**Kick-off: six-axis articulated robot arm, floor-mounted**

Our customers run their own cells for welding, machine tending and handling. Their fitters maintain the machines, and they pay for their own repairs. They need a general-purpose industrial arm; we plan 300 a year.

**Work**
- Payload 6 kg, with its centre of mass up to 75 mm ahead of the tool flange and 50 mm off its axis.
- Reach 1.4 m from the upright axis to the wrist's centre.
- At least 300° of turn about the upright axis, and ±110° of wrist bend.
- At least 3 m/s at the wrist's centre in a full-reach sweep, and 300°/s on each wrist axis.
- Return to a taught point within 0.1 mm.

**Interfaces**
- Tool flange to ISO 9409-1-40-4-M6.
- The control cabinet is a separate project. It drives six 220 V servo motors, 3,400 W in all, and supplies 24 V for brakes.
- Compressed air at 6 bar through a 6 mm hose, and user signals, must reach the forearm.
- The foot must fit a 500 mm square on a flat steel pedestal with M12 anchors. All connections leave at the rear.
- Mass at most 200 kg, the limit of the customers' hoists.

**Safety**
- With the power off, every axis must hold the full payload in any posture.
- The first three axes need mechanical end stops that work at full speed, reach and payload.

**Duty and upkeep**
- Two shifts a day indoors at 5 to 40 °C, with dust, weld spatter and oil mist. No hosing down.
- Grease must be changed without taking a joint apart.
- Joint positions must survive a power cut and routine service.
- After a drive is replaced, a fitter must be able to find zero again with hand tools.

Processes and suppliers are open. Please come back with a layout, the drive sizing and a list of what still has to be tested.

## Design

**1. Turn the brief into joint loads**

The links are 160 mm from J1 to J2, 580 mm for the upper arm, and 657 mm of forearm offset by 160 mm. Stretched, that is 160 + 580 + √(657² + 160²) = 1,416 mm. The flange lies 115 mm past the wrist's centre, so the payload's lever about J5 is √(190² + 50²) = 197 mm, or 11.6 N m.

With estimated link masses, J3 holds about 110 N m. J2 holds 110 + 35 × 9.81 × 0.58 + 21 × 9.81 × 0.27 = 365 N m.

**2. Put each drive at its joint**

A J3 drive in the turret with a parallel link would relieve J2 of J3's 110 N m, and of 6.9 kg of motor and reducer, 6.9 × 9.81 × 0.58 = 39 N m. But even without it J2 needs only 365 of its 615 N m. The link would add pivots to grease and limit the elbow's travel. It loses.

J5 and J6 motors behind the elbow would need concentric shafts and bevel gears through the forearm. The two motors weigh 1.3 kg, at most 9 N m at J3. They go into the wrist, and the forearm stays free for cables.

Three motors stand beside their axes. At J1 a motor on the axis would block the harness, so a hollow reducer sits there and the motor stands behind it. A pinion of 24 teeth drives a gear of 121. The J4 and J5 motors drive 50:1 reducers through toothed belts of 1.6 and 1.75.

**3. Size the six axes**

| Axis | Need, N m | Motor × ratio × 0.8, N m | Rating, N m | Motor at top joint speed |
|---|---|---|---|---|
| J1 | 303 | 2.39 × 164 × 0.8 = 314 | 313 | 3,830 rpm at 140°/s |
| J2 | 365 | 4.78 × 161 × 0.8 = 616 | 615 | 4,290 at 160°/s |
| J3 | 110 | 2.39 × 164 × 0.8 = 314 | 285 | 4,650 at 170°/s |
| J4 | 13 | 0.64 × 80 × 0.8 = 41 | 38 | 6,000 at 450°/s |
| J5 | 13 | 0.32 × 87.5 × 0.8 = 22 | 21 | 5,470 at 375°/s |
| J6 | 3 | 0.32 × 50 × 0.8 = 12.8 | 12.8 | 4,580 at 550°/s |

J1's need is an estimated 62 kg m² brought to 2.44 rad/s in 0.5 s. J4 runs at its motor's limit of 6,000 rpm.

J1 to J3 get cycloidal reducers of 490, 600 and 245 N m with angular-contact main bearings; the J2 and J3 holding loads stay below those figures. J4 to J6 get strain-wave units with crossed-roller bearings, which are smaller. The J4 bearing sees about 80 N m of tilt at rest and an estimated 460 in an emergency stop, both to be confirmed with its supplier.

Every motor has a brake. J2's holds 8 × 161 = 1,288 N m against 365. J5's has the least in hand, 0.38 × 87.5 = 33 N m against 13.

**4. Iron below the shoulder, aluminium above**

- **Base and turret:** ductile iron, for stiffness where mass does not swing on J2. The foot is 410 mm square. J2's peak alone pulls up to 1,500 × 0.223 / 0.198 = 1.7 kN on the worst of eight anchors.
- **Upper arm:** a cored aluminium box about 150 × 72 mm with walls of about 8. J2's peak gives 1,500 N m / 120 cm³ = 13 MPa. Its two 56 mm openings lie near mid-height, where bending is low. Iron would be 2.6 times as heavy, and J2 would carry it.
- **Forearm:** a 96/84 mm tube. J3's peak of 610 N m gives 610 / 35.9 cm³ = 17 MPa.
- **Wrist:** a fork with the J5 reducer in one cheek and a ball bearing on a hollow trunnion in the other.

**5. Stop a runaway arm**

- **J1:** a turret lug meets an 18 mm steel pin 3.6° past the range. It takes the drive's 940 N m / 0.187 m = 5.0 kN. At full speed it bends, and is replaced.
- **J2:** a 25 mm steel bar carries two polyurethane buffers of 223 J each, against an estimated 213 J from the moving arm alone.
- **J3:** a lug on the arm meets two polyurethane blocks on a steel yoke.

**6. Carry cables across the joints**

Fifteen lines rise through a 44 mm sleeve in J1. Eleven go on in 34 mm conduit, which loops round the shoulder and into the elbow. Five pass the hollow J4 shaft to the wrist. Air and user signals end at the elbow's rear cover.

The J6 motor stands on its own axis and fills the wrist, so its leads have no straight run along J5 to twist in. They cross J5 as two flat leads, coiled from a reel into a drum of 36 mm radius. J5 then only bends them.

**7. Keep zero, grease and dirt under control**

- Multi-turn encoders are backed by two cells on a board behind the connector plate. The plate draws out 200 mm for changing them.
- Each joint has notches or holes for a 5 mm gauge pin at zero.
- With J4 and J5 pinned there, each of their belt pulleys gets a paint dot where it faces its partner, so that a new belt goes on at the old teeth. A mark cut beforehand would not do, as each strain-wave input stands at its own angle when its joint is at zero. After a change of motor, reducer or pulley, the old dots are wiped off and new ones set.
- J1 to J3 have grease inlets and outlets. The strain-wave units are sealed.
- Seven covers sit on 1 mm NBR gaskets.

**8. How the pieces are made at 300 a year**

- **Sand-cast and milled:** base, turret, gear case, upper arm, elbow housing, fork, wrist body and six covers. The volume is too low for die-casting dies. Cast faces carry draft, and machined faces carry stock.
- **Turned:** collar, forearm tube, J1 and J4 sleeves, drive shaft, trunnion, tool flange, pulleys and J1 pin. Gear and pinion are hobbed and case-hardened.
- **Milled from bar:** wrist lid.
- **Laser-cut:** connector plate, motor plates, stop bar, yoke, load rings, cable bridge, caps, gaskets and foam plug. They are cut flat; tapped holes and holes in the edges are added in jigs, and the J4 plate's bearing seat, slots and dowel hole are machined.
- **Sintered nylon:** reel, lead guide, J5 sleeve, shaft guard and cable saddle, which need no moulds this way.
- **Etched and soldered:** battery board.
- **Bought:** motors, reducers, bearings, seals, belts, connectors, conduit, buffers and lifting eyes.

**9. Assembly**

1. Set the J1 pin in the base. Bolt gear case and J1 reducer under the turret, and lower it on.
2. Fit the J1 sleeve and motor, the J2 drive, the stop bar and the upper arm.
3. Build the elbow on the bench with its J3 and J4 drives, then bolt it to the arm.
4. Build the wrist on the bench, and wind the J6 leads onto their reel.
5. Fit collar, tube and wrist.
6. Draw the harness through, and close the slit conduit round it.
7. Wire the connector plate while drawn out, fill grease, test brakes, set zeros, dot the J4 and J5 pulleys and close covers.

For service, the J1 to J5 motors come out under their covers and the J6 motor through the wrist's nose, and belts are retensioned by sliding the motor. A motor or belt that comes off frees its joint: first the tool comes off and, for J2 and J3, the arm hangs in the hoist.

**10. Check against the brief**

The changes asked for below are not yet in the model that follows, and its release waits for them.

- **Payload 6 kg at the given offset:** met by calculation for all six drives; the tilt on the J4 bearing is to be confirmed.
- **Reach 1.4 m:** met, 1,416 mm.
- **Travel:** met, 340° at J1 and ±130° at J5.
- **Speed:** met by calculation, 2.44 × 1.416 = 3.5 m/s; the slowest wrist axis makes 375°/s.
- **Return within 0.1 mm:** to be tested. Backlash of 0.12 mm at the J1 pinion alone can show as 0.06 mm at full reach, so the lost motion of all six drives must first be added up.
- **Tool flange:** met, with four M6 on a 40 mm circle, a 25 mm recess, a 6 mm pin hole and a 50 mm rim.
- **Power:** met, 3,400 W at 220 V.
- **Air and signals:** met at the forearm's rear end, behind J4; from there to the tool the customer leads his own lines outside.
- **Foot and rear connections:** met, 410 mm of the 500, with eight 14 mm holes for M12. The connector box overhangs the foot, to 300 mm behind the J1 axis.
- **Mass 200 kg:** met by estimate, 160 to 180 kg; weigh the first arm.
- **Holding without power:** met by calculation while the J4 and J5 belts are whole, as those brakes sit on the motors; test each brake. A torn belt drops the payload, so the belts' reserve must be worked out, at a full brake stop and at the motors' peak torque, and a change interval set.
- **End stops:** missed at J2, not shown at J1 and J3 if their motors push on, and to be tested at all three. At J2's rear stop the stretched arm's weight alone adds 365 × 0.022 / 0.226 = 36 J, which makes 249 J against the buffer's 223. At J2's forward stop the motor's 1,500 N m on a 134 mm lever adds 246 J over the buffer's 22 mm, 459 J before any weight. The J2 buffers, with the bar and ledge that carry them, must be sized for that and for their own longer stroke; this may cost J2 some travel. A full-speed hit at J1 costs a pin and a reducer inspection. There the motor's 5.0 kN adds to the arm's 185 J for as long as the pin bends; at J3 610 N m on 100 mm adds 73 J to the arm's 48 over a block's 12 mm. How far pin and blocks then give must be worked out, and they must be enlarged if it is too far.
- **Two shifts, 5 to 40 °C, dust, spatter and mist:** to be tested. The J1 gap drains outward but has no seal, and I claim no IP rating; if grit gets in, it needs a lip seal. The reducers' life on two shifts and the motors' heat under closed covers at 40 °C are still to be calculated.
- **Grease change:** met at J1 to J3; missed at J4 to J6, whose sealed units have no grease ports. They must be ordered with an inlet and an outlet, from another supplier if need be, and their castings drilled to match.
- **Positions:** met for power cuts, cell changes and greasing. For a belt change the motor is run to its zero, the joint is pinned, and the new belt goes on with the paint dots face to face. One tooth off would turn J4 by 18 / 80 = 0.23° and J5 by 22.5 / 87.5 = 0.26°, but it shows as 5 mm at the dots. How well the joint returns on the old teeth is to be tested. The J4 belt comes off only with the wrist's two plugs parted, which cuts the J5 and J6 encoders off from their cells. So both joints are run to zero first and stay there on their brakes. Afterwards their turn counts are set to zero again, for which the cabinet needs a command; the angle within the turn needs no cell. This too is to be tested.
- **Finding zero:** met, with the gauge pin.

Weak spots that stay open:
- Left free, both conduit loops may bend to a radius of about 80 mm, where three diameters would be 102. They must be lengthened or guided to keep that radius, then cycled with the J6 leads on the first arm.
- The turret's thick rim may hold porosity, so the first casting is sectioned there; if it does, the mould gets a chill or a larger feeder.
- The lifting eyes sit low, so the arm travels with its forearm folded and a third sling round the tube. Whether it can tip in these slings must be calculated before the first lift.

design.py (build123d, millimetres) builds the pieces and their assembly, and ends with product, the parts list, where each made piece names the folder of its shop programs. Its other words: bodies: what moves as one, the first standing still; joins: how the copies of a body hold; joints: a tree, each at 0 in the pose drawn; couples: gears, screws, belts and cables; cables: drawn only; order: each copy with the way it comes from, and how far; show: about six seconds of the product at work; stands: false if it is held, hung or bolted down; mounted: what a wall, door or bench holds; in_place: wound, tied or threaded where it sits; yearly: how many are made in a year; spec: the ratings, loads, sizes and flows of such a product; drives: what moves each axis; tools: tool points with their payload; tolerances: datums, sizes and fits that matter, by piece. Part 1 of 6:

FILE: design.py
"""Six-axis industrial arm, 6 kg at 1.4 m: iron base and turret, aluminium arm and wrist, all drives under covers."""

import math
from functools import cache
from typing import NamedTuple

from build123d import *


# ---------------------------------------------------------------- axes
SHOULDER_X, SHOULDER_Z = -160, 515  # J2 from J1 and the floor
UPPER_ARM = 580  # J2 to J3
ELBOW_OFFSET = 160  # J3 to the forearm's axis
FOREARM = 657  # from that offset to the wrist's centre
WRIST = 115  # wrist's centre to the tool flange
LEAN = 46  # the upper arm leans back from upright
DROOP = 7.5  # the forearm points below level
BEND = 90  # the tool points down from the forearm
DRAFT = 1.5
STOCK = 3  # on cast faces that are machined
COVER_GASKET, COVER_GAP = 1, 0.8  # the flat rubber under each cover, free and squeezed
MARK_WIDTH, MARK_DEEP, MARK_LONG = 5, 3, 6  # the zero marks: a 5 mm gauge pin lies in both notches of a joint at its zero
STOP_PIN, LINK_PIN, WRIST_PIN = (8, 24), (6, 20), (4, 12)  # spring pins ISO 8752, half in each piece

# ---------------------------------------------------------------- base
FOOT, FOOT_CORNER, FOOT_TOP = 410, 35, 25
ANCHOR_FAR, ANCHOR_NEAR, ANCHOR_D = 177, 135, 14
DRUM_R_LOW, DRUM_R, DRUM_TOP, DRUM_WALL = 181, 175, 258, 8
BOX_HALF, BOX_BOTTOM, BOX_TOP, BOX_REAR = 108, 20, 247, 300
BOX_MID = (BOX_BOTTOM + BOX_TOP) / 2
BOX_OPENING = (170, 202)
STOP_X, STOP_SIZE = 199, (27, 36, 30)
# The J1 stop: the turret's lug meets a soft steel pin ahead of the block, 3.6 degrees past the range. The pin holds the drive's 5 kN.
# At full speed the stretched arm and its drive bring 185 J, which bend it by 25 degrees at 9.3 kN, or 1.7 kN m about J1; it is then drawn out and replaced.
J1_PIN_X, J1_PIN_D, J1_PIN_FOOT, J1_PIN_ROOT = 187, 18, 186, 216  # it stands in a socket between these heights
J1_WELL, WELL_PLUG, WELL_BOSS = (54, 20), 8, (46, 72)  # the room in which it bends, the foam that keeps chips out, and the metal round both
CAST_RIM = BOX_TOP + STOP_SIZE[2] + 0.5  # the casting stands on its rim, clear of the stop block, while its feet are faced
CORNER_HOLE, CORNER_HOLE_D = 179, 8
DECK_TOP, DECK_UNDER, FIXTURE_PCD, WEEP_ANGLES = 200, 180, 260, (60, 120)
J1_DRAIN_R, J1_DRAIN_ANGLE = (46, 48), 15  # the grease way under the J1 reducer, and the union that it leads to
GASKET, GASKET_SET, PLATE_THICK, PLATE_SIZE = 1.5, 1, 4, (206, 224)  # a washer in each corner of the gasket sets its squeeze
CONNECTOR_AT, CONNECTOR_CUTOUT, CONNECTOR_HOLES = (50, 158), (35, 86), (32, 103)  # two size 16B bulkhead housings, upright and side by side
AIR_INLET, EARTH_STUD, GREASE_OUTLET = (40, 225), (-10, 40), (70, 70)
AIR_HOSE, GREASE_HOSE, UNION_THREADS = 6, 8, {6: 14, 8: 16}  # the fine thread of a bulkhead union, by its hose
BASE_CLIP, J1_CLIP, J2_CLIP = (44, 52, 20, 36, 8), (13, 20, 12, 18, 5), (15, 22, 12, 18, 5)  # P-clips: bore, outside, width, screw from the middle, thread
CLIP_TAB, BASE_CLIP_X, BASE_POST, TURRET_POST = 2, 68, 100, 45
TRUNK_Z = DECK_UNDER - BASE_POST - BASE_CLIP[1] / 2
BOARD_Z, BOARD_SIZE, BOARD_HOLES, BOARD_THICK, STANDOFF = 82, (110, 64), (100, 54), 1.6, 12

# ---------------------------------------------------------------- turret
DISC_R, DISC_UNDER, DISC_TOP = 174, 260, 310
CASE_NEAR, CASE_FAR, CASE_FRONT, CASE_REAR, CASE_CORNER, CASE_WALL = -110, 60, -58, 232, 55, 8
CASE_MID = (CASE_NEAR + CASE_FAR) / 2
RIM_Z, RIM_KINK, RIM_SLOPE = 523, -32, 20.5
CHIN_X, CHIN_Z = 150, 362  # the case's underside rises from the disc to its rear wall
PEDESTAL_X = -132
BARREL_R, BARREL_NEAR, BARREL_FAR = 101, -112, 46
BLEND = 4
POST_X, POST_NEAR, POST_FAR, POST_W, POST_TOP = -17, -146, 86, 30, 422
PAD_X, PAD_Z, PAD_SIZE, PAD_FACE, PAD_HOLES = 82, 345, (72, 66), -118, (50, 30)
LUG_X, LUG_W, LUG_Z = -196, 24, (261, 287)
FLOOR, CEILING, RING_R = 312, 301, 137  # inside the case and under the disc
LEDGE_TOP, LEDGE_X = 316, (-58, 72)  # carries the J2 stop bar on the far side
TURRET_SOCKET = (-95, 365)
GREASE_ANGLE, GREASE_Z = -46, 290  # the J1 inlet
# It is lifted with the upper arm upright and the forearm folded down, by both eyes and a strap round the forearm tube: 50, 104 and 26 kg.
EYE_THREADS = (8, 10)  # the far eye lies nearer the centre of mass

# ---------------------------------------------------------------- covers on the turret
PEAR_SEAM = (100, 44, 112, 300)  # radius, lobe's radius, lobe's drop, hollow flank's radius
PEAR_CREASE = (97, 42, 112, 300)
PEAR_FACE = (72, 19, 103, 130)
PEAR_CREASE_Y, PEAR_FACE_Y, PEAR_WALL = -162, -218, 4.5
PEAR_SCREW_R, PEAR_SCREW_ANGLES, PEAR_SEAT = 92, (0, 70, 168, 238), 10
HOOD_FLANGE, HOOD_WALL, HOOD_HIGH_FRONT, HOOD_HIGH_REAR = 4, 4.5, 36, 25
HOOD_FRONT, HOOD_REAR = -17, 279  # along the slope, from the kink
HOOD_SHOULDER = ((0, 1.5), (0.3, 2.5), (0.58, 4.5), (0.8, 9), (0.94, 18), (1, 32))  # share of the height, margin from the edge

# ---------------------------------------------------------------- upper arm
ARM_NEAR, ARM_FAR, ARM_EDGE, ARM_WALL = 116, 188, 16, 8
ARM_MID = (ARM_NEAR + ARM_FAR) / 2
ARM_HOLLOW = ((40, 89), (320, 33), (545, 64))  # three points on the front edge
ARM_BELLY = ((10, -96), (270, -120), (575, -82))  # three points on the back edge
HUB_R, HUB_NEAR = (104, 89), (48, 60)  # at J2, at J3
HUB_FAR = 204
OPENINGS, OPENING_Z, OPENING_D = (187, 400), -41, 56
CONDUIT_Y, CONDUIT_Z, CONDUIT_RUN, CONDUIT_D, CONDUIT_TIES = 163, -38, (208, 412), 34, (250, 340)
TIE = (4.8, 1.3)
CONDUIT_ENTRIES, ENTRY_D = ((160, 180), (444, 15)), 38  # where each loop's fitting stands on the far wall, and where it points
FITTING_FLANGE, FITTING_HOLES, FITTING_BEND, LOOP_Y = (74, 46), 58, 30, 234
LOAD_RING = 5  # steel under the heads of the output screws
HUB_WALL, HUB_CAP, HUB_SCREW_IN = 13, 2, 7

# ---------------------------------------------------------------- elbow
ELBOW_R, ELBOW_NEAR, ELBOW_FAR = 87, -112, 58
HOUSING_HALF, HOUSING_FRONT, HOUSING_REAR, HOUSING_CHAMFER, HOUSING_WALL = 72, -133, 82, 16, 7
HOUSING_UNDER, HOUSING_TOP_FRONT, HOUSING_TOP_REAR = 89, 226, 234
REAR_STOCK = 7.5  # the casting stands on its rear face, clear of the barrel, while its nose is bored
NOSE_R, NOSE_SLOPE = 66, 0.78
WEB_HALF, WEB_FRONT, WEB_UNDER = 56, -108, 24
RIBS, RIB_SIZE, RIB_TOP = (-76, 48), (12, 84), (237, 240)
SIDE_HOLE, USER_SOCKET = (69, 172), (-32, 180)
ELBOW_SOCKET, AIR_OUTLET = (-8, 176), (32, 184)
CAP_FACE_Y, CAP_FACE_R, CAP_WALL, CAP_SCREW_R = -135, 63, 4.5, 78
BACK_FACE, BACK_FLANGE, BACK_WALL = 111, 4.5, 4

# ---------------------------------------------------------------- forearm and wrist
COLLAR_D, COLLAR_REAR, COLLAR_FRONT = 126, -134, -156
TUBE_D, TUBE_BORE, TUBE_LENGTH, TUBE_FLANGE, TUBE_PCD, TUBE_SPIGOT = 96, 84, 288, 10, 110, 88
FORK_END = FOREARM + COLLAR_FRONT - TUBE_LENGTH  # the fork's rear face, from the wrist's centre
FORK_R, FORK_HALF_HIGH, FORK_HALF, FORK_KINK, FORK_SHOULDER, FORK_HALF_REAR = 56, 46, 67, 135, 203, 56
GAP_HALF, GAP_END = 45, 100
GUARD_FLANGE, GUARD_WALL = 4, 4
GUARD_STEPS = ((43, 30, 80), (31, 18, 88))  # radius, half width, height from the middle
GUARD_END = 65
BODY_HALF, BODY_TOP, BODY_NOSE, BODY_BOX, BODY_HUB_R = 43, 63, -81, (86, 64), 42
LID_THICK = 8
BODY_ROOM, BODY_WALL_Y, LID_SCREWS = (66, 54), 25, (73, 50)

# ---------------------------------------------------------------- drives


class Motor(NamedTuple):
    """A servo motor's catalogue sizes. Its shaft points along z from the mounting face."""

    name: str
    frame: float
    flange: float
    pilot: float
    shaft: tuple  # diameter, length
    pcd: float
    screw: int
    rotor: float
    lengths: tuple  # stator, brake, encoder
    grams: tuple  # stator, rotor, brake, encoder


class Reducer(NamedTuple):
    """A reducer's catalogue sizes. z runs from the case's mounting face to the output's face."""

    name: str
    ratio: float
    pilot: tuple  # diameter, length
    flange: tuple  # diameter, thickness
    body: tuple  # diameter, end
    output: tuple  # diameter, face
    case_ring: tuple  # circle, count, thread
    output_ring: tuple  # circle, count, thread, depth
    input: tuple  # diameter, rear end, front end, bore
    back: float  # thickness of the case's rear wall
    grams: tuple  # case, output, input


MOTOR_1500 = Motor("AC servo motor 1.5 kW 220 V 4.78 N m 3000 rpm (5000 at most), 100 frame, with 24 V brake 8 N m, 17-bit absolute encoder and PTC thermal protector", 100, 10, 95, (19, 55), 115, 8, 50, (112, 36, 35), (3100, 1250, 950, 300))
MOTOR_750 = Motor("AC servo motor 750 W 220 V 2.39 N m 3000 rpm (6000 at most), 80 frame, with shaft seal, 24 V brake 3.8 N m, 17-bit absolute encoder and PTC thermal protector", 80, 8, 70, (19, 35), 90, 5, 40, (88, 34, 26), (1600, 700, 650, 150))
MOTOR_200 = Motor("AC servo motor 200 W 220 V 0.64 N m 3000 rpm (6000 at most), 60 frame, with 24 V brake 1.3 N m, 17-bit absolute encoder and PTC thermal protector", 60, 7, 50, (14, 30), 70, 5, 28, (62, 32, 22), (600, 240, 380, 80))
MOTOR_100 = Motor("AC servo motor 100 W 220 V 0.32 N m 3000 rpm (6000 at most), 40 frame, with shaft seal, 24 V brake 0.38 N m, 17-bit absolute encoder and PTC thermal protector", 40, 5, 30, (8, 25), 46, 4, 19, (58, 29, 18), (320, 100, 180, 40))
R1 = Reducer("hollow cycloidal reducer RV-C type size 50, ratio 32.54, 490 N m, with angular-contact main bearings", 32.54, (188, 16), (222, 22), (186, 44), (150, 50), (206, 8, 10), (120, 12, 10, 18), (64, -17, 20, 52), 0, (6200, 7500, 750))
R2 = Reducer("cycloidal reducer RV-N type size 60, ratio 161, 600 N m, with angular-contact main bearings", 161, (150, 20), (183, 24), (150, 44), (126, 50), (168, 16, 8), (96, 12, 10, 20), (35, -52, 28, 19), 0, (3600, 4900, 400))
R3 = Reducer("cycloidal reducer RV-N type size 25, ratio 164.07, 245 N m, with angular-contact main bearings", 164.07, (104, 18), (133, 20), (108, 38), (90, 44), (120, 16, 6), (68, 12, 8, 17), (30, -32.5, 24, 19), 0, (1600, 2000, 200))
R4 = Reducer("hollow strain wave reducer size 25, ratio 50, with crossed-roller bearing", 50, (90, 10), (110, 24), (110, 24), (85, 40), (100, 12, 4), (72, 12, 4, 12), (38, -26, 24, 29), 5, (950, 980, 170))
R5 = Reducer("strain wave reducer size 17, ratio 50, with input shaft and crossed-roller bearing", 50, (80, 6), (62, 9), (62, 9), (54, 21), (71, 12, 3), (32, 8, 4, 9.5), (20, -1.5, 8, 0), 4, (240, 330, 36))
R6 = Reducer("strain wave reducer size 17, ratio 50, with motor flange, crossed-roller bearing, and a zero notch and pin hole in its case", 50, (60, 21), (80, 15), (64, 27), (50, 22), (72, 12, 3), (36, 8, 3, 9.5), (18, -18, 8, 8), 11, (420, 240, 40))
PLAY, MILLED_PLAY = 0.04, (0.12, 0.2)  # come off a spigot's diameter: turned or ground; milled, small and large
O_RING, O_RING_GROOVE = 2, (2.7, 1.5)  # cord; a face groove's width and depth
PILOT_HIGH, PILOT_SEAT = 2.5, 4  # a motor's pilot, and the recess that takes it
PRESS = 0.015  # the seat that holds a bearing is so much tighter than its ring
FLOAT, SLIDE = 1, 0.01  # a reducer locates each shaft, so its support bearing floats: the room along the axis, and the play of the ring that slides
DRAW_BOLTS = {19: (6, 30, 12), 14: (5, 20, 10), 8: (3, 10, 6)}  # by motor shaft: thread, length, and what of it is in the shaft
FLAT = 0.8  # under a set screw, on a shaft with no key
OUTPUT_PINS = {R1: (60, 15, LINK_PIN), R2: (48, 15, LINK_PIN), R3: (39, 15, LINK_PIN), R4: (36, 15, WRIST_PIN), R5: (20.5, 22.5, WRIST_PIN), R6: (19, 180, WRIST_PIN)}  # radius, angle, size
# J1: the gear case stands on the reducer and carries the motor behind the axis
GEAR_CASE_D, GEAR_CASE_UNDER, GEAR_CASE_SEAT, GEAR_ROOM_TOP, J1_FACE = 310, 250, 280, 290, 308
MODULE, PINION_TEETH, WHEEL_TEETH, J1_ANGLE = 1.5, 24, 121, -10
J1_CENTRES = MODULE * (PINION_TEETH + WHEEL_TEETH) / 2
WHEEL_Z, WHEEL_WIDTH, WHEEL_WEB, WHEEL_PCD, WHEEL_HUB, BACKLASH = 271, 16, (6, 12), 78, 90, 0.06
PINION_WIDTH, PINION_HUB = 18, (32, 15)
KEYS = {8: (3, 1.2), 10: (3, 1.2), 14: (5, 2), 19: (6, 2.5)}  # DIN 6885 by shaft: width, height over the shaft
SLEEVE_D, SLEEVE_BORE, SLEEVE_TOP, SLEEVE_PCD, SLEEVE_FLANGE = 50, 44, 318, 66, (78, 5)
J1_BEARING, J1_SEAL = (60, 78, 10), (50, 68, 8)
J1_PLAY = 0.1  # round the reducer's pilot, so that the bearing alone centres its input
HARNESS_PAD, HARNESS_PAD_SIZE, VENT_AT = (2, -58, 305), (76, 22), (0, -84)  # on the gear case's roof
TURRET_CLIPS = (((30, -56), -90), ((-26, -58), -135))  # each post, and the way that the J1 and the J2 cables run past it
# J2 and J3: the motors lie on the axes
J2_FACE, J2_TURN, J2_SEAL = -12, -60, (35, 52, 7)
J3_FACE, J3_SEAL = 22, (30, 45, 7)
ARM_WALLS = (114, 118)  # where the output screws bear in the hubs
DRAIN_ANGLE, DRAIN_Y, J3_ROOM = 191.25, (15, 35.5), (76, 4)  # the grease outlets lie between two case screws
# The J3 stop: a lug on the arm's hub meets the two buffers of a steel yoke on the elbow. 610 N m is 6.1 kN there, or 7.6 MPa; 48 J at full speed squeeze a buffer by 12 mm.
J3_STOP_R, J3_STOP_ANGLE, J3_OVERRUN = 100, 16, 1.5  # the buffers' faces, above the elbow's level; the lug meets them so far past the range
J3_BUFFER, J3_LUG = (20, 40, 43), (118, 62)  # radial, along the axis, long; the lug's crown and near end
YOKE_Y, YOKE_THICK, YOKE_TOP, YOKE_LEG, YOKE_BOSS = HOUSING_HALF - 2, 20, 138, 30, 17
YOKE_SCREWS, YOKE_PINS = ((-22, 124), (0, 124), (22, 124)), ((-39, 113), (39, 113))
J3_FOLD, J3_OPEN = 11, 164
J2_BACK, J2_FORWARD = 85 - LEAN, 155 + LEAN
# The J2 stop: the upper arm meets a buffer at either end of a steel bar on the turret. Each buffer stands on a wide washer.
STOP_BAR_Y, STOP_BAR_THICK, STOP_BAR_HIGH, STOP_BAR_NECK, STOP_BUFFER = 141, 25, 36, 28, (50, 45)
STOP_STUD, STOP_WASHER = (12, 16), (44, 13.5, 4)  # thread and length; ISO 7094 M12
STOP_BACK, STOP_FORWARD, STOP_TILT = (66, 361), (-126.5, 333), 147  # the washers' seats, and where the forward buffer points
LOOP_CLIP, LOOP_CLIP_TILT = (CONDUIT_D, 40, 15, 32, 6), 10  # a P-clip on the bar's ramp holds the shoulder's conduit off the bar
# J4: a hollow shaft runs from the reducer to a belt under the rear cover
J4_SEAT, J4_WALL, J4_PLATE, J4_PLATE_THICK, J4_BEARING = -102, -86, 46, 10, (35, 47, 7)
J4_PLATE_SIZE = (116, 64)
SHAFT_GUARD, GUARD_EARS = (55, 51, 130), (67, 9, 4)  # the tube round the drive shaft: outside, bore, length; its ears: holes apart, width, thickness
SADDLE_WIDTH, SADDLE_WALL, SADDLE_BEND, SADDLE_FOOT = 30, 2.5, (22, 38, 9), (58, 48, 4)  # over the pulley: its bend's centre and radius; its foot's width, holes apart, thickness
J4_SLEEVE = (25, 22, 94)  # outside, bore, rear end
J4_SOCKET, J4_SHAFT_X = (48, 14), (-90, 91)  # the drive shaft's socket on the reducer, and its two ends
SPIGOT_HIGH, COLLAR_SEAT = 4, 10
BELT_PITCH, BELT_WIDTH, BELT_BACK, PULLEY_WIDTH = 5, 9, 1.7, 12
PITCH_LINE, GROOVE_DEEP, GROOVE_R, GROOVE_FLARE, TOOTH_TIP = 0.57, 2.16, 1.56, 7, 0.48  # HTD 5M: the cords' height over the pulley; a groove's depth, radius and flank angle; the radius of its lips
J4_TEETH, J4_CENTRES, J4_BELT_X = (20, 32), 69.3, 70  # a belt of 270
# J5: the motor lies across the fork's root; J6: the motor stands in the wrist body
J5_TEETH, J5_CENTRES, J5_BELT_Y = (16, 28), 137.2, -69  # a belt of 385
J5_SEAT, J5_FACE, J5_PLATE_THICK, J5_BEARING = -54, -50, 4, (40, 52, 7)
TRUNNION_SEAT, TRUNNION_PCD, TRUNNION_FLANGE, TRUNNION_D, TRUNNION_BORE = 56, 54, (64, 5), 44, 28
J5_SLEEVE, J5_SLEEVE_SEAT = (22, 18, 20), (50, 31)  # turns with the wrist inside the trunnion: outside, bore, length; its seat's diameter, and where it begins
J5_SLEEVE_TAB, J5_SLEEVE_KEY = (2, 20, 21, 0.6), (3, 6)  # the tab that clocks it on the J6 motor: thickness, width, length, play; its key: width, length in the reel
# The J6 leads cross J5 as a clock spring: flat, on edge and face to face, from a reel on the J5 sleeve out to the wall of the lead guide's drum
FLAT_WIDTH, FLAT_THICK, FLAT_SLOT, COIL_Y = 8.5, 2, 3.6, 70  # each lead there; the slots that pinch the pair; its middle over the far cheek
COIL_ROOM, COIL_WALL, COIL_FLOOR, COIL_LIP, COIL_EXIT = (36, 9), 1.2, 4, 26, 45  # the drum: radius and height inside; the radius that its lip leaves open; where the leads leave its wall
REEL_R, REEL_TOP, REEL_FLANGE_R = 14, 75, 24.5  # the reel's hub, where it ends, and the flange on it
REEL_SHANK, REEL_WALL, REEL_PLAY = 14, 1.8, 0.2  # so far its shank goes over the sleeve
REEL_FINGERS, REEL_SLIT, REEL_BARB = (64, 13), 1, (0.5, 2.8)  # two snap fingers in the shank: arc and length; their barbs: depth and length
COIL_RADII = (REEL_R + FLAT_THICK, 18.5, 22, 23, 26.5, 27.5)
GUIDE_Y, GUIDE_BEND, GUIDE_END, GUIDE_WALL = 72, 17, 116, 1.5  # the guide's tail: its gland's axis over the far cheek, its slot's bend, its rear end
GUIDE_MOUTH_Z, GUIDE_SLOT_END, GUIDE_TUBE, GUIDE_POCKET = 10, 62, 20, 8  # where that slot begins and ends; the length of the gland's tube; the holes over the trunnion's screws
GUIDE_FOOT, GUIDE_SCREWS_X, GUIDE_SHELF = 3, (62, 94), 30  # the shelf behind it carries the leads' plug
COUPLER_D = 15  # the round plugs of the forearm's harness pass the J4 sleeve beside the other cables, and the J5 sleeve and the guide
FORK_BORE, BRIDGE_HOLES, BRIDGE_BORE, BRIDGE_THICK, CHANNEL_FLOOR = 66, 75, 24, 4, 57.5
J6_FACE = BODY_NOSE + R6.pilot[1]
FLANGE_D, FLANGE_PCD, FLANGE_RECESS, FLANGE_PIN, FLANGE_DEEP = 50, 40, 25, 6, 6.5  # ISO 9409-1-40-4-M6, which asks 6 of depth at the recess and the rim
FLANGE_THICK = WRIST + BODY_NOSE - R6.output[1]
SOCKET_HOLE, SOCKET_FLANGE, SOCKET_PCD, SOCKET_BORE, SOCKET_HIGH = 34, 62, 50, 29, (4, 26)
SOCKET_CUP = (41, 14)  # grips the conduit by its ribs: outside, depth


# ================================================================ helpers
X, Y, Z = Vector(1, 0, 0), Vector(0, 1, 0), Vector(0, 0, 1)
SLOPE = math.tan(math.radians(DRAFT))


def tan(angle):
    return math.tan(math.radians(angle))


def polar(r, angle):
    return r * math.cos(math.radians(angle)), r * math.sin(math.radians(angle))


def in_side(r, angle):
    return Vector(polar(r, angle)[0], 0, polar(r, angle)[1])


def side(y, x=0, z=0):
    """The plane across the robot at y, drawn in x and z; it faces the near side."""
    return Plane(origin=(x, y, z), x_dir=X, z_dir=-Y)


def station(x):
    """The plane across the arm at x, drawn in y and z."""
    return Plane.YZ.offset(x)


def drafted(sketch, way, taper=DRAFT, mode=Mode.ADD):
    """Extrudes an outline along a vector, narrowing by the draft."""
    rim = sketch.faces()[0].outer_wire()
    end = rim.offset_2d(-way.length * tan(taper), Kind.INTERSECTION).moved(Location(way))
    return add(Solid.make_loft([rim, end], ruled=True), mode=mode)


def both_ways(sketch, near, far, taper=DRAFT):
    """Draws a side outline from its parting plane to both sides, with draft."""
    drafted(sketch, -Y * near, taper)
    drafted(sketch, Y * far, taper)


def turned(profile, place=Plane.XY, mode=Mode.ADD):
    """Revolves (radius, height) points about the z axis of a plane."""
    outline = Face(Wire.make_polygon([place.from_local_coords((r, 0, z)) for r, z in profile]))
    return revolve(outline, Axis(place.origin, place.z_dir), mode=mode)


def along_y(x=0, z=0):
    """A plane whose z axis is a cross axis of the robot: heights on it are y."""
    return Plane(origin=(x, 0, z), x_dir=Z, z_dir=Y)


def along_x(y=0, z=0):
    return Plane(origin=(0, y, z), x_dir=Y, z_dir=X)


def rod(r, start, end, place=Plane.XY, mode=Mode.ADD, taper=0):
    """A round bar between two heights of a plane; it narrows toward its end by the taper."""
    return turned([(0, start), (r, start), (r - abs(end - start) * tan(taper), end), (0, end)], place, mode)


def ridged(r, start, ridge, place):
    """A round bar whose end falls away from a ridge, for draft; the mould parts across the plane's x axis."""
    wide, eaves = r + 5, ridge - math.copysign((r + 5) * SLOPE, ridge - start)
    with BuildPart(mode=Mode.PRIVATE) as bar:
        rod(r, start, 2 * ridge - start, place)
        gable = Face(Wire.make_polygon([place.from_local_coords((x, 0, z)) for x, z in ((-wide, start), (wide, start), (wide, eaves), (0, ridge), (-wide, eaves))]))
        extrude(gable, amount=wide, both=True, mode=Mode.INTERSECT)
    return add(bar.part)


def block(x, y, z, mode=Mode.ADD):
    """A block between pairs of coordinates."""
    return add(Solid.make_box(x[1] - x[0], y[1] - y[0], z[1] - z[0], Plane((x[0], y[0], z[0]))), mode=mode)


# ================================================================ base
ANCHORS = [(i * a, j * b) for i in (-1, 1) for j in (-1, 1) for a, b in ((ANCHOR_FAR, ANCHOR_NEAR), (ANCHOR_NEAR, ANCHOR_FAR))]


@cache
def base_outside():
    with BuildPart() as part:
        with BuildSketch(Plane.XY.offset(BOX_BOTTOM)):
            RectangleRounded(FOOT, FOOT, FOOT_CORNER)
        extrude(amount=FOOT_TOP - BOX_BOTTOM)
        fillet(part.edges().group_by(Axis.Z)[-1], 4.5)
        drafted(part.faces().sort_by(Axis.Z)[0], -Z * (BOX_BOTTOM + STOCK))
        with BuildPart() as tower:
            turned([(0, BOX_BOTTOM), (DRUM_R_LOW, BOX_BOTTOM), (DRUM_R - 0.4, CAST_RIM), (0, CAST_RIM)])
            with BuildPart() as box:
                with BuildSketch(Plane.XY.offset(BOX_BOTTOM)):
                    Rectangle(BOX_REAR + STOCK + 6, 2 * BOX_HALF, align=(Align.MIN, Align.CENTER))
                extrude(amount=BOX_TOP - BOX_BOTTOM, taper=1.2)
                fillet(box.edges().filter_by(Axis.X).group_by(Axis.Z)[-1], 12)
            fillet([e for e in tower.edges(Select.NEW) if e.center().Z > BOX_BOTTOM + 1 and e.center().X > 0 and e.center().Z < BOX_TOP + 1], 9)
        # the blend of drum and foot
        with BuildSketch(Plane.XZ) as blend:
            Polygon((0, BOX_BOTTOM), (DRUM_R_LOW + 14, BOX_BOTTOM), (DRUM_R_LOW + 14, FOOT_TOP - 0.3), (DRUM_R_LOW - 0.6, FOOT_TOP + 0.3), (DRUM_R_LOW - 1.2, FOOT_TOP + 15), (0, FOOT_TOP + 15), align=None)
            fillet(blend.vertices().sort_by_distance((DRUM_R_LOW, FOOT_TOP))[0], 13)
        revolve(axis=Axis.Z)
        # the block that guards the J1 stop pin
        with BuildPart() as stop:
            with BuildSketch(Plane.XY.offset(BOX_TOP - 1)):
                with Locations((STOP_X + STOP_SIZE[0] / 2, 0)):
                    RectangleRounded(*STOP_SIZE[:2], 5)
            extrude(amount=STOP_SIZE[2] + 1, taper=DRAFT)
            fillet(stop.edges().group_by(Axis.Z)[-1], 3)
        fillet(part.edges(Select.NEW), 2)
        # the cup that the J1 reducer stands in
        turned([(0, DECK_TOP + STOCK), (68, DECK_TOP + STOCK), (72, DECK_TOP + 7), (86, DECK_TOP + 7), (96, DECK_TOP - 4), (DRUM_R - 18, DECK_TOP - 4), (DRUM_R - 12, DECK_TOP + 2), (DRUM_R - 9.5, CAST_RIM + 4), (0, CAST_RIM + 4)], mode=Mode.SUBTRACT)
        for x, y in ANCHORS:
            turned([(0, FOOT_TOP - 1.5), (12.5, FOOT_TOP - 1.5), (14, FOOT_TOP + 0.5), (0, FOOT_TOP + 0.5)], Plane((x, y, 0)), Mode.SUBTRACT)
        # the foot stands on its corners
        for turn in (0, 90):
            with BuildSketch(Plane.XZ.rotated((0, 0, turn))):
                Polygon((-68, -STOCK - 1), (68, -STOCK - 1), (58, 4), (-58, 4), align=None)
            extrude(amount=FOOT, both=True, mode=Mode.SUBTRACT)
    return part.part


# ================================================================ turret
def pear(r, lobe, drop, flank):
    """The shoulder's outline: a circle about J2, and a lobe under it for the motor's plugs."""
    centre = Vector(r - lobe, -drop)
    a = ((r + flank) ** 2 - (lobe + flank) ** 2 + centre.length**2) / (2 * centre.length)
    hollow = centre.normalized() * a + centre.normalized().rotate(Axis.Z, -90) * math.sqrt((r + flank) ** 2 - a * a)
    on_circle, on_lobe = hollow.normalized() * r, centre + (hollow - centre).normalized() * lobe
    with BuildSketch() as outline:
        with BuildLine():
            ThreePointArc((r, 0), (0, r), on_circle)
            RadiusArc(on_circle, on_lobe, flank)
            ThreePointArc(on_lobe, centre - (0, lobe), (r, -drop))
            Line((r, -drop), (r, 0))
        make_face()
    return outline.sketch


def inset(shape, by):
    r, lobe, drop, flank = shape
    return pear(r - by, lobe - by, drop, flank + by)


def case_plan(by, front, corner):
    """The outline of the turret's case from above, drawn in by a margin."""
    with BuildSketch() as plan:
        lean = SLOPE * CASE_NEAR
        Polygon((front - lean, CASE_NEAR + by), (CASE_REAR - by + lean, CASE_NEAR + by), (CASE_REAR - by, 0), (CASE_REAR - by - SLOPE * CASE_FAR, CASE_FAR - by), (front + SLOPE * CASE_FAR, CASE_FAR - by), (front, 0), align=None)
        fillet([v for v in plan.vertices() if v.X > 100 and abs(v.Y) > 1], CASE_CORNER - by)
        fillet([v for v in plan.vertices() if v.X < 0 and abs(v.Y) > 1], corner)
    return plan.sketch


def rim_z(x):
    return RIM_Z - max(x - RIM_KINK, 0) * tan(RIM_SLOPE)


@cache
def turret_outside():
    with BuildPart() as part:
        with BuildSketch(Plane.XZ) as disc:
            Polygon((0, DISC_UNDER - STOCK), (DISC_R, DISC_UNDER - STOCK), (DISC_R, DISC_TOP), (0, DISC_TOP + 5), align=None)
            fillet(disc.vertices().sort_by_distance((DISC_R, DISC_TOP))[0], 4)
        revolve(axis=Axis.Z)
        # the case over the J1 motor, with its rising chin
        with BuildPart() as case:
            extrude(Pos(0, 0, DISC_TOP - 12) * case_plan(0, CASE_FRONT - 9, 1), amount=260)
            with BuildPart(mode=Mode.INTERSECT):
                with BuildSketch(side(0)) as flank:
                    Polygon((-100, DISC_TOP - 14), (CHIN_X - 22, DISC_TOP - 14), (CASE_REAR + 20, CHIN_Z + 4), (CASE_REAR + 20, rim_z(CASE_REAR + 20) + 6), (RIM_KINK, RIM_Z + 6), (-100, RIM_Z + 6), align=None)
                both_ways(flank.sketch, 120, 120)
            chin = [e for e in case.edges() if all(DISC_TOP - 13 < v.Z < CHIN_Z + 5 and v.X > CHIN_X - 30 for v in e.vertices()) and e.center().Z > DISC_TOP - 5 and (abs(e.center().Y) > 1)]
            fillet(chin, 14)
        # the disc's rim rises into the chin, and walls the J1 motor's seat
        with BuildPart():
            rod(DISC_R, DISC_TOP - 12, CHIN_Z)
            extrude(Pos(0, 0, DISC_TOP - 12) * case_plan(0, CASE_FRONT - 9, 1), amount=CHIN_Z, mode=Mode.INTERSECT)
        # the shoulder's barrel on its pedestal
        with BuildPart():
            r, sweep = BARREL_R + 1.5, 150
            hollow = Vector(PEDESTAL_X - SHOULDER_X - 3 - sweep, 0)
            hollow.Y = -math.sqrt((r + sweep) ** 2 - hollow.X**2)
            with BuildSketch(side(0, SHOULDER_X, SHOULDER_Z)) as flank:
                with BuildLine():
                    ThreePointArc((r, 0), (0, r), hollow.normalized() * r)
                    RadiusArc(hollow.normalized() * r, hollow + (sweep, 0), sweep)
                    Polyline(hollow + (sweep, 0), (r, hollow.Y), (r, 0))
                make_face()
            both_ways(flank.sketch, -CASE_NEAR - 0.5, BARREL_FAR + STOCK, 1.1)
            extrude(side(CASE_NEAR + 2, SHOULDER_X, SHOULDER_Z) * pear(*PEAR_SEAM), amount=CASE_NEAR + 2 - BARREL_NEAR + STOCK, taper=DRAFT)
        # posts for the lifting eyes
        for y, wall in ((POST_NEAR, CASE_NEAR + 3), (POST_FAR, CASE_FAR - 3)):
            with BuildPart():
                out = math.copysign(1, y)
                with BuildSketch(Plane.XY.offset(DISC_TOP - 6)):
                    with BuildLine():
                        Polyline((POST_X - POST_W / 2, y), (POST_X - POST_W / 2 - 1.2, wall), (POST_X + POST_W / 2 + 1.2, wall), (POST_X + POST_W / 2, y))
                        ThreePointArc((POST_X + POST_W / 2, y), (POST_X, y + out * (POST_W / 2 - 0.4)), (POST_X - POST_W / 2, y))
                    make_face()
                extrude(amount=POST_TOP - DISC_TOP + 12)
                split(bisect_by=Plane(origin=(POST_X, y, POST_TOP + 2), z_dir=(0, out * SLOPE, 1)), keep=Keep.BOTTOM)
        # the ledge for the J2 stop bar
        with BuildSketch(side(CASE_FAR - 3, sum(LEDGE_X) / 2, LEDGE_TOP - 4), mode=Mode.PRIVATE) as ledge:
            RectangleRounded(LEDGE_X[1] - LEDGE_X[0], 18, 4)
        drafted(ledge.sketch, Y * (STOP_BAR_Y + 17 - CASE_FAR))
        # the pad for a user's bracket
        with BuildSketch(side(CASE_NEAR + 2, PAD_X, PAD_Z - 8)):
            RectangleRounded(PAD_SIZE[0] + 2, PAD_SIZE[1] + 18, 9)
        extrude(amount=CASE_NEAR + 2 - PAD_FACE + 2, taper=5)
        # blends at the near post's foot and flanks, round the pad and along the pedestal's foot
        near = [e for e in part.edges() if e.center().Y < CASE_NEAR + 0.5 and e.geom_type != GeomType.CIRCLE and e.length > 20]
        foot = [e for e in near if abs(e.center().Z - DISC_TOP - 2) < 2 and CASE_FRONT - 5 < e.center().X < PAD_X - PAD_SIZE[0] / 2]
        flanks = [e for e in near if e.center().Y > CASE_NEAR - 0.5 and abs(e.center().X - POST_X) < POST_W and abs((e @ 1 - e @ 0).Z) > 90]
        wall = [e for e in part.edges() if abs(e.center().Y - CASE_NEAR) < 1]
        pad = [e for e in wall if abs(e.center().X - PAD_X) < PAD_SIZE[0] / 2 + 2 and DISC_TOP + 5 < e.center().Z < PAD_Z + PAD_SIZE[1]]
        pedestal = [e for e in wall if e.center().X < CASE_FRONT - 5 and abs(e.center().Z - DISC_TOP - 1) < 1 and e.length > 20]
        fillet(foot + flanks + pad + pedestal, BLEND)
        # the lug that meets the J1 stop
        with BuildSketch(side(0, LUG_X + 15, sum(LUG_Z) / 2), mode=Mode.PRIVATE) as lug:
            RectangleRounded(30, LUG_Z[1] - LUG_Z[0], 3)
        both_ways(lug.sketch, LUG_W / 2, LUG_W / 2)
    return part.part


@cache
def shoulder_cover_outside():
    with BuildPart() as part:
        loft([side(BARREL_NEAR + 2) * inset(PEAR_SEAM, -0.1), side(PEAR_CREASE_Y) * pear(*PEAR_CREASE), side(PEAR_FACE_Y) * pear(*PEAR_FACE)], ruled=True)
        fillet(part.faces().sort_by(Axis.Y)[0].edges(), 3)
    return part.part


def hood_plan(by):
    """The sloping cover's outline in its own plane, from the kink in the rim."""
    with BuildSketch() as plan:
        with Locations(((HOOD_REAR + HOOD_FRONT) / 2, CASE_MID)):
            Rectangle(HOOD_REAR - HOOD_FRONT - 2 * by, CASE_FAR - CASE_NEAR - 2 * by)
        fillet(plan.vertices().group_by(Axis.X)[-1], CASE_CORNER + 3 - by)
        fillet(plan.vertices().group_by(Axis.X)[0], 6 - by)
    return plan.sketch


def hood_dome(by=0):
    """The raised part of the sloping cover, drawn in by a margin: higher in front, with full shoulders."""
    sections = []
    for rise, margin in HOOD_SHOULDER:
        front, rear = ((high - by) * rise - 12 * (1 - rise) for high in (HOOD_HIGH_FRONT, HOOD_HIGH_REAR))
        x0, x1, shrink = HOOD_FRONT + margin * 0.9 + by, HOOD_REAR - margin - 8 - by, margin + by
        with BuildSketch(Plane(origin=(x0, CASE_MID, front), x_dir=(x1 - x0, 0, rear - front), z_dir=(front - rear, 0, x1 - x0))) as section:
            Rectangle(x1 - x0, CASE_FAR - CASE_NEAR - 2 * shrink, align=(Align.MIN, Align.CENTER))
            fillet(section.vertices().group_by(Axis.X)[-1], 56 - 0.8 * shrink)
            fillet(section.vertices().group_by(Axis.X)[0], 44 - 0.5 * shrink)
        sections.append(section.sketch.face().outer_wire())
    return Solid.make_loft(sections)


def hood_under(rise):
    """All under the rim, seen in the cover's own plane and lifted by rise."""
    kink = -rise * tan(RIM_SLOPE / 2)
    return Solid.extrude(Face(Wire.make_polygon([(x, -150, z) for x, z in ((kink - 40, -30), (330, -30), (330, rise), (kink, rise), (kink - 40, rise - 40 * tan(RIM_SLOPE)))])), Y * 260)


@cache
def hood_outside():
    with BuildPart() as part:
        drafted(Plane.XY.offset(-12) * hood_plan(-0.2), Z * 20, 1)
        add(hood_under(HOOD_FLANGE + 0.5), mode=Mode.INTERSECT)
        add(hood_dome())
    return part.part


# ================================================================ upper arm
ELBOW_IN_ARM = DROOP + LEAN - 90
J3_LUG_FACES = (ELBOW_IN_ARM + 180 - J3_STOP_ANGLE + J3_FOLD + J3_OVERRUN, ELBOW_IN_ARM + J3_STOP_ANGLE - J3_OPEN - J3_OVERRUN)


def arm_outline(by=0):
    with BuildSketch() as outline:
        with BuildLine():
            hollow = ThreePointArc(*((x, z - by) for x, z in ARM_HOLLOW))
            belly = ThreePointArc(*((x, z + by) for x, z in ARM_BELLY))
            Line(hollow @ 0, belly @ 0)
            Line(hollow @ 1, belly @ 1)
        make_face()
    return outline.sketch


@cache
def arm_outside():
    with BuildPart() as part:
        loft([side(y) * arm_outline(abs(y - ARM_MID) * SLOPE) for y in (ARM_NEAR, ARM_MID, ARM_FAR)], ruled=True)
        fillet([e for e in part.edges() if abs(e.center().Y - ARM_MID) > 30 and e.length > 300], ARM_EDGE)
        for x, r, near in zip((0, UPPER_ARM), HUB_R, HUB_NEAR):
            turned([(0, near - STOCK), (r - (ARM_MID - near) * SLOPE * 0.8, near - STOCK), (r, ARM_MID), (r - 1.4, HUB_FAR + STOCK), (0, HUB_FAR + STOCK)], along_y(x))
            fillet(part.edges(Select.NEW), 14)
        # the lug that meets the J3 buffers
        with BuildSketch(side(ARM_MID, UPPER_ARM), mode=Mode.PRIVATE) as lug:
            (fold, stretch), root, tip = J3_LUG_FACES, HUB_R[1] - 9, J3_STOP_R + J3_BUFFER[0] / 2
            Polygon(polar(root, fold), polar(tip + 4, fold), polar(J3_LUG[0], fold + 15), polar(tip - 1, stretch), polar(root, stretch), align=None)
            fillet(lug.vertices(), 2)
            offset(amount=(ARM_MID - YOKE_Y - YOKE_THICK / 2) * SLOPE)
        both_ways(lug.sketch, ARM_MID - J3_LUG[1], 8)
    return part.part


# ================================================================ elbow
def housing_section(top, by=0):
    """The elbow box from behind: chamfered, with a slight roof and keel for draft."""
    w, c, low, high, peak = HOUSING_HALF - by, HOUSING_CHAMFER - 0.6 * by, HOUSING_UNDER + by, top - by, 1.3
    half = [(w - c, low), (w, low + c), (w, high - c), (w - c, high)]
    return Face(Wire.make_polygon([(0, low - peak), *half, (0, high + peak), *((-y, z) for y, z in half[::-1])]))

@cache
def elbow_outside():
    with BuildPart() as part:
        loft([station(HOUSING_FRONT - STOCK) * housing_section(HOUSING_TOP_FRONT), station(HOUSING_REAR + REAR_STOCK) * housing_section(HOUSING_TOP_REAR)])
        fillet([e for e in part.edges() if e.length > 200 and abs(e.center().Y) > 1], 5)
        turned([(0, HOUSING_FRONT - STOCK), (NOSE_R - STOCK * NOSE_SLOPE, HOUSING_FRONT - STOCK), (NOSE_R + 70 * NOSE_SLOPE, HOUSING_FRONT + 70), (NOSE_R + 70 * NOSE_SLOPE, 200), (0, 200)], along_x(0, ELBOW_OFFSET), Mode.INTERSECT)
        with BuildPart() as web:
            with BuildSketch(side(0)) as flank:
                Polygon((WEB_FRONT - 5, HOUSING_UNDER + 14), (-78, 14), (40, 14), (40, WEB_UNDER - 1), (HOUSING_REAR + REAR_STOCK - 0.2, WEB_UNDER - 1), (HOUSING_REAR + REAR_STOCK - 0.2, HOUSING_UNDER + 14), align=None)
            both_ways(flank.sketch, WEB_HALF, WEB_HALF, 1)
            fillet([e for e in web.edges() if e.center().X < -80 and abs(e.center().Y) > WEB_HALF - 1], 8)
        turned([(0, ELBOW_NEAR - STOCK), (ELBOW_R - 1, ELBOW_NEAR - STOCK), (ELBOW_R + 1.2, 0), (ELBOW_R, ELBOW_FAR + STOCK), (0, ELBOW_FAR + STOCK)], along_y())
        for x, top in zip(RIBS, RIB_TOP):
            with BuildSketch(side(0, x, top - 9)) as rib:
                RectangleRounded(RIB_SIZE[0] + 2, 22, 3)
            both_ways(rib.sketch, RIB_SIZE[1] / 2, RIB_SIZE[1] / 2)
    return part.part


@cache
def elbow_cover_outside():
    with BuildPart() as part:
        with BuildSketch() as half:
            Polygon((0, ELBOW_NEAR + 2), (ELBOW_R - 1, ELBOW_NEAR + 2), (ELBOW_R - 1.3, ELBOW_NEAR - 7), (CAP_FACE_R, CAP_FACE_Y), (0, CAP_FACE_Y), align=None)
            fillet(half.vertices().sort_by_distance((CAP_FACE_R, CAP_FACE_Y))[0], 12)
            fillet(half.vertices().sort_by_distance((ELBOW_R, ELBOW_NEAR - 7))[0], 4)
        revolve(axis=Axis.Y)
    return part.part


def back_outline(by=0):
    """The raised part of the rear cover: wide over the J4 shaft, narrow over the J4 motor."""
    with BuildSketch() as outline:
        half = [(46 - by, WEB_UNDER + 2 + by), (46 - by, 106 + by), (63 - by, 106 + by), (63 - by, 219 - by)]
        Polygon(*half, *((-y, z) for y, z in half[::-1]), align=None)
        fillet([v for v in outline.vertices() if not 100 < v.Y < 130], 13 - by)
        fillet([v for v in outline.vertices() if 100 < v.Y < 130 and abs(v.X) > 62 - by], 11 - by)
        fillet([v for v in outline.vertices() if abs(v.Y - 106 - by) < 0.1 and abs(v.X) < 46.1 - by], 5 + by)
    return outline.sketch


def back_flange():
    with BuildSketch() as flange:
        add(housing_section(HOUSING_TOP_REAR, 0.3))
        with Locations((0, WEB_UNDER)):
            Rectangle(2 * WEB_HALF, 80, align=(Align.CENTER, Align.MIN))
        fillet([v for v in flange.vertices() if abs(v.X) > 1 and not 80 < v.Y < 95], 5)
    return flange.sketch


@cache
def back_outside():
    with BuildPart() as part:
        extrude(station(HOUSING_REAR - 2) * back_outline(), amount=BACK_FACE - HOUSING_REAR + 2, taper=2)
        fillet(part.faces().sort_by(Axis.X)[-1].edges(), 7)
        extrude(station(HOUSING_REAR - 2) * back_flange(), amount=BACK_FLANGE + 2)
    return part.part


# ================================================================ wrist
def keyhole(r, half, end, blend):
    """A circle about J5 with a straight tail to the rear."""
    with BuildSketch() as outline:
        Circle(r)
        Rectangle(end, 2 * half, align=(Align.MIN, Align.CENTER))
        fillet([v for v in outline.vertices() if 0 < v.X < r and abs(v.Y) > 1], blend)
    return outline.sketch


def cheek_y(x):
    return FORK_HALF - max(x - FORK_KINK, 0) * (FORK_HALF - FORK_HALF_REAR) / (FORK_SHOULDER - FORK_KINK)


def fork_plan(rise, end=FORK_SHOULDER + 1):
    half = [(-80, FORK_HALF + rise), (FORK_KINK, FORK_HALF + rise), (end, cheek_y(end) + rise)]
    return Face(Wire.make_polygon([*((x, -y) for x, y in half), *half[::-1]]))


@cache
def fork_outside():
    with BuildPart() as part:
        extrude(side(0) * keyhole(FORK_R, FORK_HALF_HIGH, FORK_SHOULDER + 8, 40), amount=80, both=True)
        turned([(0, 120), (FORK_HALF_HIGH - 2, 120), (COLLAR_D / 2 - 1, FORK_SHOULDER + 1), (0, FORK_SHOULDER + 1)], along_x())
        with BuildPart(mode=Mode.INTERSECT):
            for way in (Z, -Z):
                extrude(fork_plan(4, FORK_SHOULDER + 10), amount=70, dir=way, taper=DRAFT)
        turned([(0, -80), (90, -80), (90, FORK_SHOULDER - 16), (COLLAR_D / 2 - 0.5, FORK_SHOULDER + 6), (0, FORK_SHOULDER + 6)], along_x(), Mode.INTERSECT)
        turned([(0, FORK_SHOULDER - 1), (COLLAR_D / 2, FORK_SHOULDER + 0.5), (COLLAR_D / 2, FORK_END - 4), (0, FORK_END - 4)], along_x())
        for r, end in ((COLLAR_D / 2, FORK_END), (TUBE_SPIGOT / 2 + 2.5, FORK_END + SPIGOT_HIGH)):
            ridged(r, FORK_END - 4, end + 3.5, Plane((0, 0, 0), Z, X))
        with BuildSketch() as gap:
            with Locations((GAP_END - 100, 0)):
                RectangleRounded(200, 2 * GAP_HALF, 10)
        for way in (Z, -Z):
            extrude(gap.sketch, amount=70, dir=way, taper=-1.2, mode=Mode.SUBTRACT)
    return part.part


def guard_side(level, end, low):
    """The side cover from above: level up to the kink, then sloping to its rear end."""
    return Face(Wire.make_polygon([(-80, -low), (FORK_SHOULDER + 5, -low), (FORK_SHOULDER + 5, -end + 5 * (level - end) / (FORK_SHOULDER - FORK_KINK)), (FORK_KINK, -level), (-80, -level)]))


@cache
def guard_outside():
    low = FORK_HALF_REAR - 2
    with BuildPart() as part:
        for (r, half, high), edge in zip(GUARD_STEPS, (6, 5)):
            with BuildPart() as step:
                base = FORK_HALF_REAR - 2
                extrude(side(-base) * keyhole(r + (FORK_HALF - base) * tan(6), half + (FORK_HALF - base) * tan(6), FORK_SHOULDER - 2, 22), amount=high - base, taper=6)
                fillet([e for e in step.faces().sort_by(Axis.Y)[0].edges() if e.center().X < FORK_SHOULDER - 20], edge)
        extrude(guard_side(GUARD_STEPS[1][2] + 0.5, GUARD_END, low - 1), amount=70, both=True, mode=Mode.INTERSECT)
        with BuildPart():
            extrude(side(-low) * keyhole(FORK_R + 0.3, FORK_HALF_HIGH + 0.3, FORK_SHOULDER - 1.5, 40), amount=30, taper=DRAFT)
            extrude(guard_side(FORK_HALF + GUARD_FLANGE, FORK_HALF_REAR + GUARD_FLANGE, low - 1), amount=70, both=True, mode=Mode.INTERSECT)
    return part.part


@cache
def body_outside():
    with BuildPart() as part:
        with BuildSketch(station(0)) as box:
            with Locations((0, -30)):
                Rectangle(BODY_BOX[1] + 1.5, BODY_TOP + STOCK + 30, align=(Align.CENTER, Align.MIN))
        for way in (X, -X):
            extrude(box.sketch, amount=BODY_BOX[0] / 2, dir=way, taper=1.2)
        fillet([e for e in part.edges() if e.length > 80 and abs(e.center().X) > 40], 7)
        for out in (-1, 1):
            ridged(BODY_HUB_R, 0, BODY_HALF + STOCK, Plane((0, 0, 0), X, Y * out))
        turned([(0, -60), (BODY_HALF - 0.5, -60), (BODY_HALF - 0.5, -28), (30, -16), (0, -16)])
        ridged(BODY_HALF - 0.5, -60, BODY_NOSE - STOCK, Plane.XY)
    return part.part


# ================================================================ machined features
# A Side is one side of a piece with the features that are cut from it; "at" is a feature's place on the finished face.
PITCH = {3: 0.5, 4: 0.7, 5: 0.8, 6: 1, 8: 1.25, 10: 1.5, 12: 1.75}
CLEAR = {3: 3.4, 4: 4.5, 5: 5.5, 6: 6.6, 8: 9, 10: 11}
WASHER = (10, 5.3, 1)  # ISO 7089 M5
POINT, JIG_POINT = tan(20) / 2, tan(31) / 2  # the point of a 140 and of a 118 degree drill, per mm of diameter


def ring(centre, axis, pcd, count, start=0):
    """Evenly spaced places on a circle; the angle counts from x, or from y about the x axis, and rises toward z."""
    a, b = (Y, Z) if abs(axis.X) else (X, Z) if abs(axis.Y) else (X, Y)
    return [Vector(centre) + a * u + b * v for u, v in (polar(pcd / 2, start + 360 * k / count) for k in range(count))]


def places(at):
    return [Vector(p) for p in at] if isinstance(at, list) else [Vector(at)]


def plug(profile, at, up):
    """The turned shape of a hole, at each of its places."""
    shape = Solid.revolve(Face(Wire.make_polygon([(r, 0, z) for r, z in profile])), 360, Axis.Z)
    return [Plane(p, z_dir=up) * shape for p in places(at)]


class Faced(NamedTuple):
    """A flat that runs out at both ends of its length, which lies along the side or across it."""

    name: str
    at: tuple
    length: float
    width: float
    over: float = STOCK + 2
    across: bool = False

    def shapes(self, side):
        place = Plane(self.at, side.along, side.up).location * Rot(0, 0, 90 * self.across)
        return [Solid.make_box(self.length, self.width, self.over).moved(place * Pos(-self.length / 2, -self.width / 2))]


class Bored(NamedTuple):
    """A round seat or face. cored: the bore that is there already; keep: a spigot that stands in it; lead: its chamfer."""

    name: str
    at: object
    d: float
    depth: float = 0
    cored: float = 0
    over: float = 0
    fit: bool = False
    lead: float = 0
    keep: float = 0

    def shapes(self, side):
        r, k, top = self.d / 2, self.keep / 2, self.over + 0.01
        mouth = [(r, -self.lead), (r + self.lead + top, top)] if self.lead else [(r, top)]
        return plug([(k, -self.depth), (r, -self.depth), *mouth, (k, top)], self.at, side.up)


class Drilled(NamedTuple):
    name: str
    at: object
    d: float
    depth: float
    over: float = 0.5
    reamed: bool = False

    def shapes(self, side):
        r, pilot = self.d / 2, (self.d - 0.2) / 2
        end = [(0, -self.depth - 1.5 - 2 * pilot * side.point), (pilot, -self.depth - 1.5), (pilot, -self.depth)] if self.reamed else [(0, -self.depth - self.d * side.point)]
        return plug([*end, (r, -self.depth), (r, self.over), (0, self.over)], self.at, side.up)


class Tapped(NamedTuple):
    name: str
    at: object
    d: float
    depth: float
    over: float = 0.5
    pitch: float = 0

    @property
    def lead(self):
        return self.pitch or PITCH[self.d]

    @property
    def core(self):
        return round((self.d - self.lead) * 10 + 0.01) / 10

    @property
    def drilled(self):
        return self.depth + 2.5 * self.lead

    def shapes(self, side):
        r, core = self.d / 2, self.core / 2
        return plug([(0, -self.drilled - self.core * side.point), (core, -self.drilled), (core, -self.depth), (r, -self.depth), (r, self.over), (0, self.over)], self.at, side.up)


class Pocket(NamedTuple):
    """A rectangular pocket with round corners."""

    name: str
    at: tuple
    length: float
    width: float
    corner: float
    depth: float
    over: float = 0.5

    def shapes(self, side):
        with BuildSketch(Plane(self.at, side.along, side.up).offset(-self.depth), mode=Mode.PRIVATE) as floor:
            RectangleRounded(self.length, self.width, self.corner)
        return [Solid.extrude(floor.sketch.face(), side.up * (self.depth + self.over))]


class Slotted(NamedTuple):
    """Short slots at an angle to the side's length."""

    name: str
    at: list
    travel: float
    width: float
    depth: float
    angle: float = 90

    def shapes(self, side):
        with BuildSketch(Plane(self.at[0], side.along, side.up).offset(-self.depth), mode=Mode.PRIVATE) as floor:
            SlotCenterToCenter(self.travel, self.width, self.angle)
        return [Pos(p - self.at[0]) * Solid.extrude(floor.sketch.face(), side.up * (self.depth + 0.5)) for p in self.at]


class Track(NamedTuple):
    """A curved slot about a centre, from a start through an angle, anticlockwise as the cutter sees it."""

    name: str
    at: tuple
    start: tuple
    angle: float
    width: float
    depth: float

    def shapes(self, side):
        plane = Plane(self.at, Vector(self.start) - Vector(self.at), side.up)
        with BuildSketch(plane.offset(-self.depth), mode=Mode.PRIVATE) as floor:
            SlotArc(Edge.make_circle((Vector(self.start) - Vector(self.at)).length, start_angle=0, end_angle=self.angle), self.width)
        return [Solid.extrude(floor.sketch.face(), side.up * (self.depth + 0.5))]


class Flanked(NamedTuple):
    """A flat that the flank of a cutter leaves, from at to its end; the metal lies to the right."""

    name: str
    at: tuple
    end: tuple
    height: float
    cutter: float = 20

    def shapes(self, side):
        run = Vector(self.end) - Vector(self.at)
        with BuildSketch(Plane(Vector(self.at) + run / 2, run, side.up), mode=Mode.PRIVATE) as floor:
            with Locations((0, self.cutter / 2)):
                SlotCenterToCenter(run.length, self.cutter)
        return [Solid.extrude(floor.sketch.face(), side.up * self.height)]


class Side(NamedTuple):
    name: str
    up: Vector
    along: Vector
    features: list
    point = POINT


class Jig(NamedTuple):
    """Holes that are drilled in a jig, from the side that up points to."""

    up: Vector
    feature: tuple
    point = JIG_POINT

    @property
    def features(self):
        return [self.feature]


def machine(sides):
    """Cuts the features of each side from the part that is being built."""
    for one in sides:
        add([shape for feature in one.features for shape in feature.shapes(one)], mode=Mode.SUBTRACT)


def grid(centre, a, b):
    """The four corners of a rectangle with the sides a and b."""
    return [Vector(centre) + a * i / 2 + b * j / 2 for i, j in ((-1, -1), (1, -1), (1, 1), (-1, 1))]


def shifted(points, way):
    return [Vector(p) + way for p in points]


def zero_mark(centre, out, r, up, along, length=MARK_LONG):
    """A notch in the rim of a joint's face, on the side that out points to"""
    travel = MARK_DEEP + 1
    return Slotted("the zero mark", [Vector(centre) + out * (r - MARK_DEEP + (MARK_WIDTH + travel) / 2)], travel, MARK_WIDTH, length, along.get_signed_angle(out, up))


def pin_hole(at, size, name="the pin that clocks"):
    return Drilled(name, at, size[0], size[1] / 2 + 1)


def output_pin(unit, centre, up, toward=X):
    """Where the pin stands in a reducer's output face, which lies about centre and looks along up."""
    return Plane(Vector(centre), toward, up).from_local_coords(polar(*OUTPUT_PINS[unit][:2]))


# ================================================================ base: core, seats and holes
J1_MOTOR = Vector(*polar(J1_CENTRES, J1_ANGLE), J1_FACE)
J1_OUTPUT_SCREWS = ring((0, 0, DECK_UNDER), Z, *R1.output_ring[:2])
J1_CASE_SCREWS = ring((0, 0, GEAR_CASE_UNDER), Z, *R1.case_ring[:2], J1_ANGLE + 22.5)
J1_SLEEVE_SCREWS = ring((0, 0, DECK_UNDER), Z, SLEEVE_PCD, 4, 45)
CORNER_HOLES = grid((0, 0, FOOT_TOP), X * 2 * CORNER_HOLE, Y * 2 * CORNER_HOLE)
FIXTURE_HOLES = ring((0, 0, DECK_TOP - 4), Z, FIXTURE_PCD, 6)
WEEP_WAYS = [Vector(*polar(1, angle)) for angle in WEEP_ANGLES]
J1_DRAIN = Vector(*polar(J1_DRAIN_R[1], J1_DRAIN_ANGLE), DECK_UNDER)
BASE_POST_AT, BASE_EARTH = Vector(BASE_CLIP_X, BASE_CLIP[3], DECK_UNDER), Vector(*polar(75, -45), DECK_UNDER)
PLATE_SCREWS = grid((BOX_REAR, 0, BOX_MID), Y * 190, Z * 206)
